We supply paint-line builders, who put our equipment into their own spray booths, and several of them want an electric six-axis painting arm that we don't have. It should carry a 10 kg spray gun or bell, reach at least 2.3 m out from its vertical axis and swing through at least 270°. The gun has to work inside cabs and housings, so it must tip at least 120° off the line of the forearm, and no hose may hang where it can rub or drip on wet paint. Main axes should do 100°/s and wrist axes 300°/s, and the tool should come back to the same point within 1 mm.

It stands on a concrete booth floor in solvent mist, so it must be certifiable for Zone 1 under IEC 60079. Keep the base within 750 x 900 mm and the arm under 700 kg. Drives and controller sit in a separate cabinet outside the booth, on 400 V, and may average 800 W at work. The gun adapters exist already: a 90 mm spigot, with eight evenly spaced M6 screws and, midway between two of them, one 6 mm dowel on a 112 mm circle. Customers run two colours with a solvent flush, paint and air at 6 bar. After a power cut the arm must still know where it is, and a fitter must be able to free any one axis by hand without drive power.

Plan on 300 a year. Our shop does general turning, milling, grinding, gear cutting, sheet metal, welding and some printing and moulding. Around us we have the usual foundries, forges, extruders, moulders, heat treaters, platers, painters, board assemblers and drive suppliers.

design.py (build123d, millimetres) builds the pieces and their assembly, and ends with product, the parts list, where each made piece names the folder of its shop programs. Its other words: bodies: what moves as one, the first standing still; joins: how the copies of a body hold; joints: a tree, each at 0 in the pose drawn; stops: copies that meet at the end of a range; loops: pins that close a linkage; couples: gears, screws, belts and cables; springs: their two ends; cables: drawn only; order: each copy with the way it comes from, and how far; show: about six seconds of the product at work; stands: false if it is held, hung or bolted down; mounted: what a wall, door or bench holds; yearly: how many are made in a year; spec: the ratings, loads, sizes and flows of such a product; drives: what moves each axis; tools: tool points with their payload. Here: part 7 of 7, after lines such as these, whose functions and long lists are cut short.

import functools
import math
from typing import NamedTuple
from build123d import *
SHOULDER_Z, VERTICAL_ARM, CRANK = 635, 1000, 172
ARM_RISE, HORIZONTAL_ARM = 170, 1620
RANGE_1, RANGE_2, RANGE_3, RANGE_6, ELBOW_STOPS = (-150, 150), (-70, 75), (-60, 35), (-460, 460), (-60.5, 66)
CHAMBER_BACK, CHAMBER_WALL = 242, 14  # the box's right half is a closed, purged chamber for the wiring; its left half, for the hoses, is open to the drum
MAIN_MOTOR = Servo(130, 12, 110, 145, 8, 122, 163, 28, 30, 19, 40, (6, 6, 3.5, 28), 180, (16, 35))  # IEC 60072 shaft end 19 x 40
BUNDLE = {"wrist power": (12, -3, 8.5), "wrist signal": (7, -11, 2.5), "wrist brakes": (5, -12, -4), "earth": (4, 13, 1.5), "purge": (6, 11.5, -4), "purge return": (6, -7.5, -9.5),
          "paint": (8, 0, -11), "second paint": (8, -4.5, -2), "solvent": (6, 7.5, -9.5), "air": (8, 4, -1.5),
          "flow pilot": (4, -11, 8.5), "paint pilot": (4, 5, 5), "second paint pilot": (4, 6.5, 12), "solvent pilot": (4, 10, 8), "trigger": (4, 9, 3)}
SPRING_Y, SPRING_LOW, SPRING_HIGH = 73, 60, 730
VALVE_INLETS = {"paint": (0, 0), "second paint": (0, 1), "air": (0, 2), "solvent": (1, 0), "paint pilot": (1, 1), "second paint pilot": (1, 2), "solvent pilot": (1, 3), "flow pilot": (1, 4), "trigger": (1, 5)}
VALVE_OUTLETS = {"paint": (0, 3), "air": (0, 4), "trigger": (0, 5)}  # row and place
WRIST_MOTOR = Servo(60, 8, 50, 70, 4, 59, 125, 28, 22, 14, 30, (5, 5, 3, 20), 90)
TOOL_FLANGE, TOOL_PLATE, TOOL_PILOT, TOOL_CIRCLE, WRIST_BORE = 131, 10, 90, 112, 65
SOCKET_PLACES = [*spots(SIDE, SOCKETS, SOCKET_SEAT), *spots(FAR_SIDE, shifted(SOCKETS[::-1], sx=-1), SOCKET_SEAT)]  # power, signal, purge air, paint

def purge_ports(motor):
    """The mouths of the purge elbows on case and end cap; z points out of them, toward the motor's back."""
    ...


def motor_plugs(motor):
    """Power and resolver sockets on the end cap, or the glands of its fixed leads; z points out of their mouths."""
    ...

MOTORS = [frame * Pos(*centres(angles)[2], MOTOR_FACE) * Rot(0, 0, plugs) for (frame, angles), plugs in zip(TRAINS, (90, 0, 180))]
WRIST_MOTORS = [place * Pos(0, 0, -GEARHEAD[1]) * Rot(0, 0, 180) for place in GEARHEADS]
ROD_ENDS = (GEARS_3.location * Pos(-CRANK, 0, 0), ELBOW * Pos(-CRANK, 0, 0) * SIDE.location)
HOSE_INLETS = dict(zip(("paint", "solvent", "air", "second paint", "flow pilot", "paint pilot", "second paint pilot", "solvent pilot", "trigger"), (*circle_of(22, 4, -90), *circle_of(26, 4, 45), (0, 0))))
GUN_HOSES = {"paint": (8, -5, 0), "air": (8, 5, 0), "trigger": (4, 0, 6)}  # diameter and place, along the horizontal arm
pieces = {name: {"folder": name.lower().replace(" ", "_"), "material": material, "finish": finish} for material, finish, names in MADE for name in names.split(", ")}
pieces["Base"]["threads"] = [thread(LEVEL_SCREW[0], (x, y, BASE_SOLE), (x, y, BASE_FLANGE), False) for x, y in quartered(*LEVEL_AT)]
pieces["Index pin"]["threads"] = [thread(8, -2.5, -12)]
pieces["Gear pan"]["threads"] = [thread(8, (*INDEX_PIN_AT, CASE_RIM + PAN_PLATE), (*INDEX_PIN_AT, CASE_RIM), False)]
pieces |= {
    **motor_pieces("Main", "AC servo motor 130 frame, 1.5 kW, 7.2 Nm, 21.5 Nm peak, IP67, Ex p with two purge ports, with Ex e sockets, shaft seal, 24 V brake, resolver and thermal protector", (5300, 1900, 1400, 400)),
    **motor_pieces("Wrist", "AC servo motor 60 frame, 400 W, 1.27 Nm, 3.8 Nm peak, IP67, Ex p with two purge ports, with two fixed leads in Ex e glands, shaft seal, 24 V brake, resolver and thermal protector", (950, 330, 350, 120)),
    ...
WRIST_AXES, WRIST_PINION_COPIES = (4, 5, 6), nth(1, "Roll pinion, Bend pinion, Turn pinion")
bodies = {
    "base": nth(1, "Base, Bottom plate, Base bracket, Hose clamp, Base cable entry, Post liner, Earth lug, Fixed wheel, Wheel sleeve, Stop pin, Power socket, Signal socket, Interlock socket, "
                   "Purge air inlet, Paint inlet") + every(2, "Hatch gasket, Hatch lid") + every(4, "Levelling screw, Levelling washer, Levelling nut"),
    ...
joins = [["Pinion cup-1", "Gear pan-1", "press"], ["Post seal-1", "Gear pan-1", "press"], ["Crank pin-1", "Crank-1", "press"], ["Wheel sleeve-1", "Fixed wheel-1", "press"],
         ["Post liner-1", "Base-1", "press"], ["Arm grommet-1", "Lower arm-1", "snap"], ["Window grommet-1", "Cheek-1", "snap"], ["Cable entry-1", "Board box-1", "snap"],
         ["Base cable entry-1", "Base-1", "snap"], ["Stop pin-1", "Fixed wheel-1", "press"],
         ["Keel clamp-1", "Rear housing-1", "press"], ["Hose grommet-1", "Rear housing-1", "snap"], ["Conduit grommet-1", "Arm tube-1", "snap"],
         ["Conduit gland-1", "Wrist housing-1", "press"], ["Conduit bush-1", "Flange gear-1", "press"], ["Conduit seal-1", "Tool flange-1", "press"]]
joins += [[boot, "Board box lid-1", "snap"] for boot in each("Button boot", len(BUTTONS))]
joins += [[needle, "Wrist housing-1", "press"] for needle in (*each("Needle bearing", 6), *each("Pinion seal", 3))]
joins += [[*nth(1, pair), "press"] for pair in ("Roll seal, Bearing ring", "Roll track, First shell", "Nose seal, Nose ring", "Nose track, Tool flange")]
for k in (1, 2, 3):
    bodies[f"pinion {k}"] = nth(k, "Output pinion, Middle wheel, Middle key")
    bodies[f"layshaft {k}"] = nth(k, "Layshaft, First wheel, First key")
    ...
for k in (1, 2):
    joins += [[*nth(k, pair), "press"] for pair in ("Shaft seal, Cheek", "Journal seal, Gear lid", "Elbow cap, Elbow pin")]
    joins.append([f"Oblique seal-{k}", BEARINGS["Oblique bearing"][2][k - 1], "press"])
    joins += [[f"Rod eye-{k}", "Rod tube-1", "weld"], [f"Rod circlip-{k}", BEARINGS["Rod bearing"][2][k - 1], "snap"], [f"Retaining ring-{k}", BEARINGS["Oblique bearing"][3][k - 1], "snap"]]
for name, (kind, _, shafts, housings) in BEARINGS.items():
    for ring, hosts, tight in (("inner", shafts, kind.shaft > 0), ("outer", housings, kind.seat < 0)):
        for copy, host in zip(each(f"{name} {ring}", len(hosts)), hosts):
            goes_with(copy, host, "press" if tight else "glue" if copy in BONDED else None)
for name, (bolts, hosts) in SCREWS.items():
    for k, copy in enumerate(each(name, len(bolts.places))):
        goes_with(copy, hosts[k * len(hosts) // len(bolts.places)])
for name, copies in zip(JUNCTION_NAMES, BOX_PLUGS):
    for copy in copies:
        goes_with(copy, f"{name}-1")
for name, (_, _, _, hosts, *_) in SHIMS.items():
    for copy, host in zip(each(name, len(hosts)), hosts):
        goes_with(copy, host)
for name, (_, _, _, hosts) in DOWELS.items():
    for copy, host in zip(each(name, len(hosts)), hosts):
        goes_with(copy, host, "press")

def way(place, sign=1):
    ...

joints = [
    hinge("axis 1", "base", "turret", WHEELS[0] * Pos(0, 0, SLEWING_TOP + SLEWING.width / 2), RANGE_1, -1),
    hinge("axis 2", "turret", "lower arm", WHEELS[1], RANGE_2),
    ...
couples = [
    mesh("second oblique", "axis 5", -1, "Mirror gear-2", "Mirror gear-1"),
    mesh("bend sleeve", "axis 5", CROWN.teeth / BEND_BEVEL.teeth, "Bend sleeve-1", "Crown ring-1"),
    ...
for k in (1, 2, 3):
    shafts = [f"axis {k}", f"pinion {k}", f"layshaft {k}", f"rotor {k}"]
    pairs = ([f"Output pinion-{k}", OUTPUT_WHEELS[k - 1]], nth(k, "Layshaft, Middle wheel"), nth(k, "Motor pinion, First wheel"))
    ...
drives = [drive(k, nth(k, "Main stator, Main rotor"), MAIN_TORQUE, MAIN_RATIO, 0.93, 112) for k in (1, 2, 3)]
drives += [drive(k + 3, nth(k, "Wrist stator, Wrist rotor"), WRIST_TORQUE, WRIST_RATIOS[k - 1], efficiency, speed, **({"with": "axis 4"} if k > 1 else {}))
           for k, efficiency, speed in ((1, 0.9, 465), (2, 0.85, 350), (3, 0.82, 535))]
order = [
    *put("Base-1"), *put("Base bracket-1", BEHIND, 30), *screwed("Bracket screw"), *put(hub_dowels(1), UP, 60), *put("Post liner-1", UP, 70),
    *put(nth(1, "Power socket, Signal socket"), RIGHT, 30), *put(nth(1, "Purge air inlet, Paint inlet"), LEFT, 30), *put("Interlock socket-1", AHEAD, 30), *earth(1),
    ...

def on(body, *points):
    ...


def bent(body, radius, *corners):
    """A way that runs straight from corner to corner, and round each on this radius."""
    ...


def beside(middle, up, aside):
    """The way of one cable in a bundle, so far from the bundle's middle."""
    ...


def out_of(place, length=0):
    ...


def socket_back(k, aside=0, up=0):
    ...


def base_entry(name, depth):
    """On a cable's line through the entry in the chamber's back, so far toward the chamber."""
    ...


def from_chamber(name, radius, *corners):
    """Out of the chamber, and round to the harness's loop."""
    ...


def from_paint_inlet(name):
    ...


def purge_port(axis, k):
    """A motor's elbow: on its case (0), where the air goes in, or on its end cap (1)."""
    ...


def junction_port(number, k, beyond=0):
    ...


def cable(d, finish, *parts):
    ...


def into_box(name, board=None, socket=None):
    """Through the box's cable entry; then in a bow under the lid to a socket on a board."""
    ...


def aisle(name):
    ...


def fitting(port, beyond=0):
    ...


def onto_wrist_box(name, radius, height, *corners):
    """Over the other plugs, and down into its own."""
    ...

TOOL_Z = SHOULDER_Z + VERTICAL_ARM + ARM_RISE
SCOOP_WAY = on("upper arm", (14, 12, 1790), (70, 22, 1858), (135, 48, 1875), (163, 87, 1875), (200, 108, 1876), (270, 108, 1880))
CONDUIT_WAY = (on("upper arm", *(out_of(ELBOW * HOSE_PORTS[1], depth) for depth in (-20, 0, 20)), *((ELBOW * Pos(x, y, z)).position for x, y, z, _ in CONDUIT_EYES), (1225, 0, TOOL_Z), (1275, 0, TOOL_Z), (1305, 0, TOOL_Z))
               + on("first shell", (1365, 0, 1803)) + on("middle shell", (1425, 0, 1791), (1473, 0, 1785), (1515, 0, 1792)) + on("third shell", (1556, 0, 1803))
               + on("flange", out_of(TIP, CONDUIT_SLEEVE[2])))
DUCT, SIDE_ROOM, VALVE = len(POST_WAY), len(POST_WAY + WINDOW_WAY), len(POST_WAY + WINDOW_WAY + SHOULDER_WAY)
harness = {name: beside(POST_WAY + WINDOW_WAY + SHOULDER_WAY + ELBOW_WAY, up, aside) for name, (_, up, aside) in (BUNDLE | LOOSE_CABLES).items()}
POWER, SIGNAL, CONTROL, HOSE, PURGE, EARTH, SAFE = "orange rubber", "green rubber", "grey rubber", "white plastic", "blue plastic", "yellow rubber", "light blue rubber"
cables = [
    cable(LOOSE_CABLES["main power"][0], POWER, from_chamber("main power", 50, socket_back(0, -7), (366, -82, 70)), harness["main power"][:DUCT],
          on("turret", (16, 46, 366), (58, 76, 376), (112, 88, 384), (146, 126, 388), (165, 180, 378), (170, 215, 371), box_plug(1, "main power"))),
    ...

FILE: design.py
MOTOR_1_OUTLET = out_of(MOTORS[0] * purge_ports(MAIN_MOTOR)[1])
cables += [cable(BUNDLE["purge"][0], PURGE, *parts) for parts in (
    (bent("base", 24, socket_back(2), (302, 120, 100), (206, 110, 112), base_entry("purge feed", -34), base_entry("purge feed", -2)), on("base", base_entry("purge feed", CHAMBER_WALL + 2), (310, -34, 74), (380, -28, 56))),
    (from_chamber("purge", 20, base_entry("purge", CHAMBER_WALL + 12)), harness["purge"], on("upper arm", (24, -24, 1738), (70, -38, 1730), (125, -38, 1738)), purge_port(4, 0)[::-1]),
    (purge_port(4, 1), on("upper arm", (52, -18, 1746), (44, 20, 1754), (64, 56, 1758), (120, 62, 1764)), purge_port(6, 0)[::-1]),
    (purge_port(6, 1), on("upper arm", (46, 62, 1792), (40, 40, 1826), (40, -20, 1842), (70, -58, 1848), (120, -61, 1844)), purge_port(5, 0)[::-1]),
    (purge_port(5, 1), bent("upper arm", 22, (50, -63, 1831), (20, -66, 1831), (-40, -88, 1780), (-165, -66, 1729), junction_port(2, 1, 28), junction_port(2, 1))),
    (bent("upper arm", 22, junction_port(2, 0), junction_port(2, 0, 28), (-165, 66, 1729), (-60, 66, 1770), (18, 48, 1776), (22, -20, 1770), (-4, -16, 1750), (-4, -12, 1728)),
     harness["purge return"][:SIDE_ROOM:-1], on("turret", (80, 312, 520)), bent("turret", 22, (115, 314, 498), junction_port(1, 1, 40), junction_port(1, 1))),
    (bent("turret", 22, junction_port(1, 0), junction_port(1, 0, 42), (198, 258, 442), (186, 226, 436)), on("turret", (172, 185, 430), (159, 150, 425), (157, 126, 422), (170, 104, 424), (205, 106, 436), (238, 105, 434)),
     purge_port(1, 0)[::-1]),
    (bent("turret", 15, MOTOR_1_OUTLET, (MOTOR_1_OUTLET.X, MOTOR_1_OUTLET.Y, 537), (222, 90, 537), (206, 92, 516)), on("turret", (188, 88, 480), (184, 60, 452), (186, 20, 426), (186, -30, 417)), purge_port(3, 0)[::-1]),
    (purge_port(3, 1), on("turret", (156, 70, 428), (120, 70, 462), (60, 52, 477), (0, 20, 472), (-36, 14, 446), (-50, 36, 422)), purge_port(2, 0)[::-1]),
    (purge_port(2, 1), on("turret", (-84, -66, 418), (-115, -72, 420)), aisle("purge")[1:], into_box("purge")))]
# From each wrist motor's glands, round the harness and between the other plugs
WRIST_LEADS = {"motor 4": [(44, 0, 1754), (32, -26, 1826)], "resolver 4": [(36, 0, 1734), (30, 30, 1812), (-20, 18, 1810), (-100, 18, 1810)]}
for axis, s in ((5, -1), (6, 1)):
    WRIST_LEADS |= {f"motor {axis}": [(30, 52 * s, 1805), (-5, 46 * s, 1824)], f"resolver {axis}": [(20, 72 * s, 1805), (-96, 56 * s, 1808)]}
for axis, place in zip(WRIST_AXES, WRIST_MOTORS):
    for gland, (name, d, finish) in zip(motor_plugs(WRIST_MOTOR), ((f"motor {axis}", 6, POWER), (f"resolver {axis}", 4, SIGNAL))):
        cables.append(cable(d, finish, onto_wrist_box(name, 3.5 * d, WRIST_LEADS[name][-1][2], (place * gland).position, *WRIST_LEADS[name])))
for name, port in VALVE_INLETS.items():
    corner = fitting(port, 38 + 11 * port[1])
    cables.append(cable(BUNDLE[name][0], HOSE, from_paint_inlet(name), harness[name][:VALVE], bent("lower arm", 28, (corner.X, corner.Y / 2, 1225), corner, fitting(port))))
for name, (d, up, aside) in GUN_HOSES.items():
    port, hose = VALVE_OUTLETS[name], harness[name][VALVE + 1:]
    cables.append(cable(d, HOSE, bent("lower arm", 28, fitting(port), fitting(port, 100 - 13 * port[1]), Vector(hose[0][1]) - (-2, 8, 22)), hose, beside(SCOOP_WAY + CONDUIT_WAY, up, aside),
                        on("flange", (HORIZONTAL_ARM, -aside, TOOL_Z + up))))


def pose(seconds, *angles):
    return {"move": {f"axis {k}": angle for k, angle in enumerate(angles, 1)}, "seconds": seconds}


product = {
    "name": "Painting robot",
    "yearly": 300,
    "pieces": pieces,
    "bodies": bodies,
    "joins": joins,
    "joints": joints,
    "loops": [{"between": ["rod", "upper arm"], "at": list(ROD_ENDS[1].position), "axis": way(ROD_ENDS[1])}],
    "stops": [{"joint": "elbow", "at": at, "between": [piece, f"Elbow buffer-{k}"]} for k, (at, piece) in enumerate(zip(ELBOW_STOPS, ("Crank-1", "Rear housing-1")), 1)],
    "couples": couples,
    "springs": [{"copy": "Balance spring-1", "from": ["turret", [0, SPRING_Y, SHOULDER_Z + SPRING_LOW]], "to": ["lower arm", [0, SPRING_Y, SHOULDER_Z + SPRING_HIGH]]}],
    "drives": drives,
    "tools": [{"on": "Tool flange-1", "at": [HORIZONTAL_ARM, 0, TOOL_Z], "payload_kg": 10}],
    "cables": cables,
    "order": order,
    "show": [
        pose(1.2, -40, 15, 15, 0, 60, 0),
        pose(1.3, 40, 15, 15, 0, -60, 240),
        pose(1, 40, 35, -25, 180, -60, 0),
        pose(1.3, -40, 35, -25, 180, 120, -240),
        pose(1.2, 0, 0, 0, 0, 0, 0),
    ],
    "stands": False,
    "mounted": ["Base-1"],
    "spec": {"grams": 630000, "volts": 400, "watts": 800, "mates": [["Tool flange-1", f"PCD {TOOL_CIRCLE}"]], "loads": [{"on": "Tool flange-1", "newtons": 100}],
             "flows": [{"of": name, "bar": 6, "bore": 4, "in": list((SOCKET_PLACES[3] * Pos(*HOSE_INLETS[name], 5)).position), "out": [HORIZONTAL_ARM - 2, 0, TOOL_Z + GUN_HOSES[name][1]]}
                       for name in ("paint", "air")]},
}
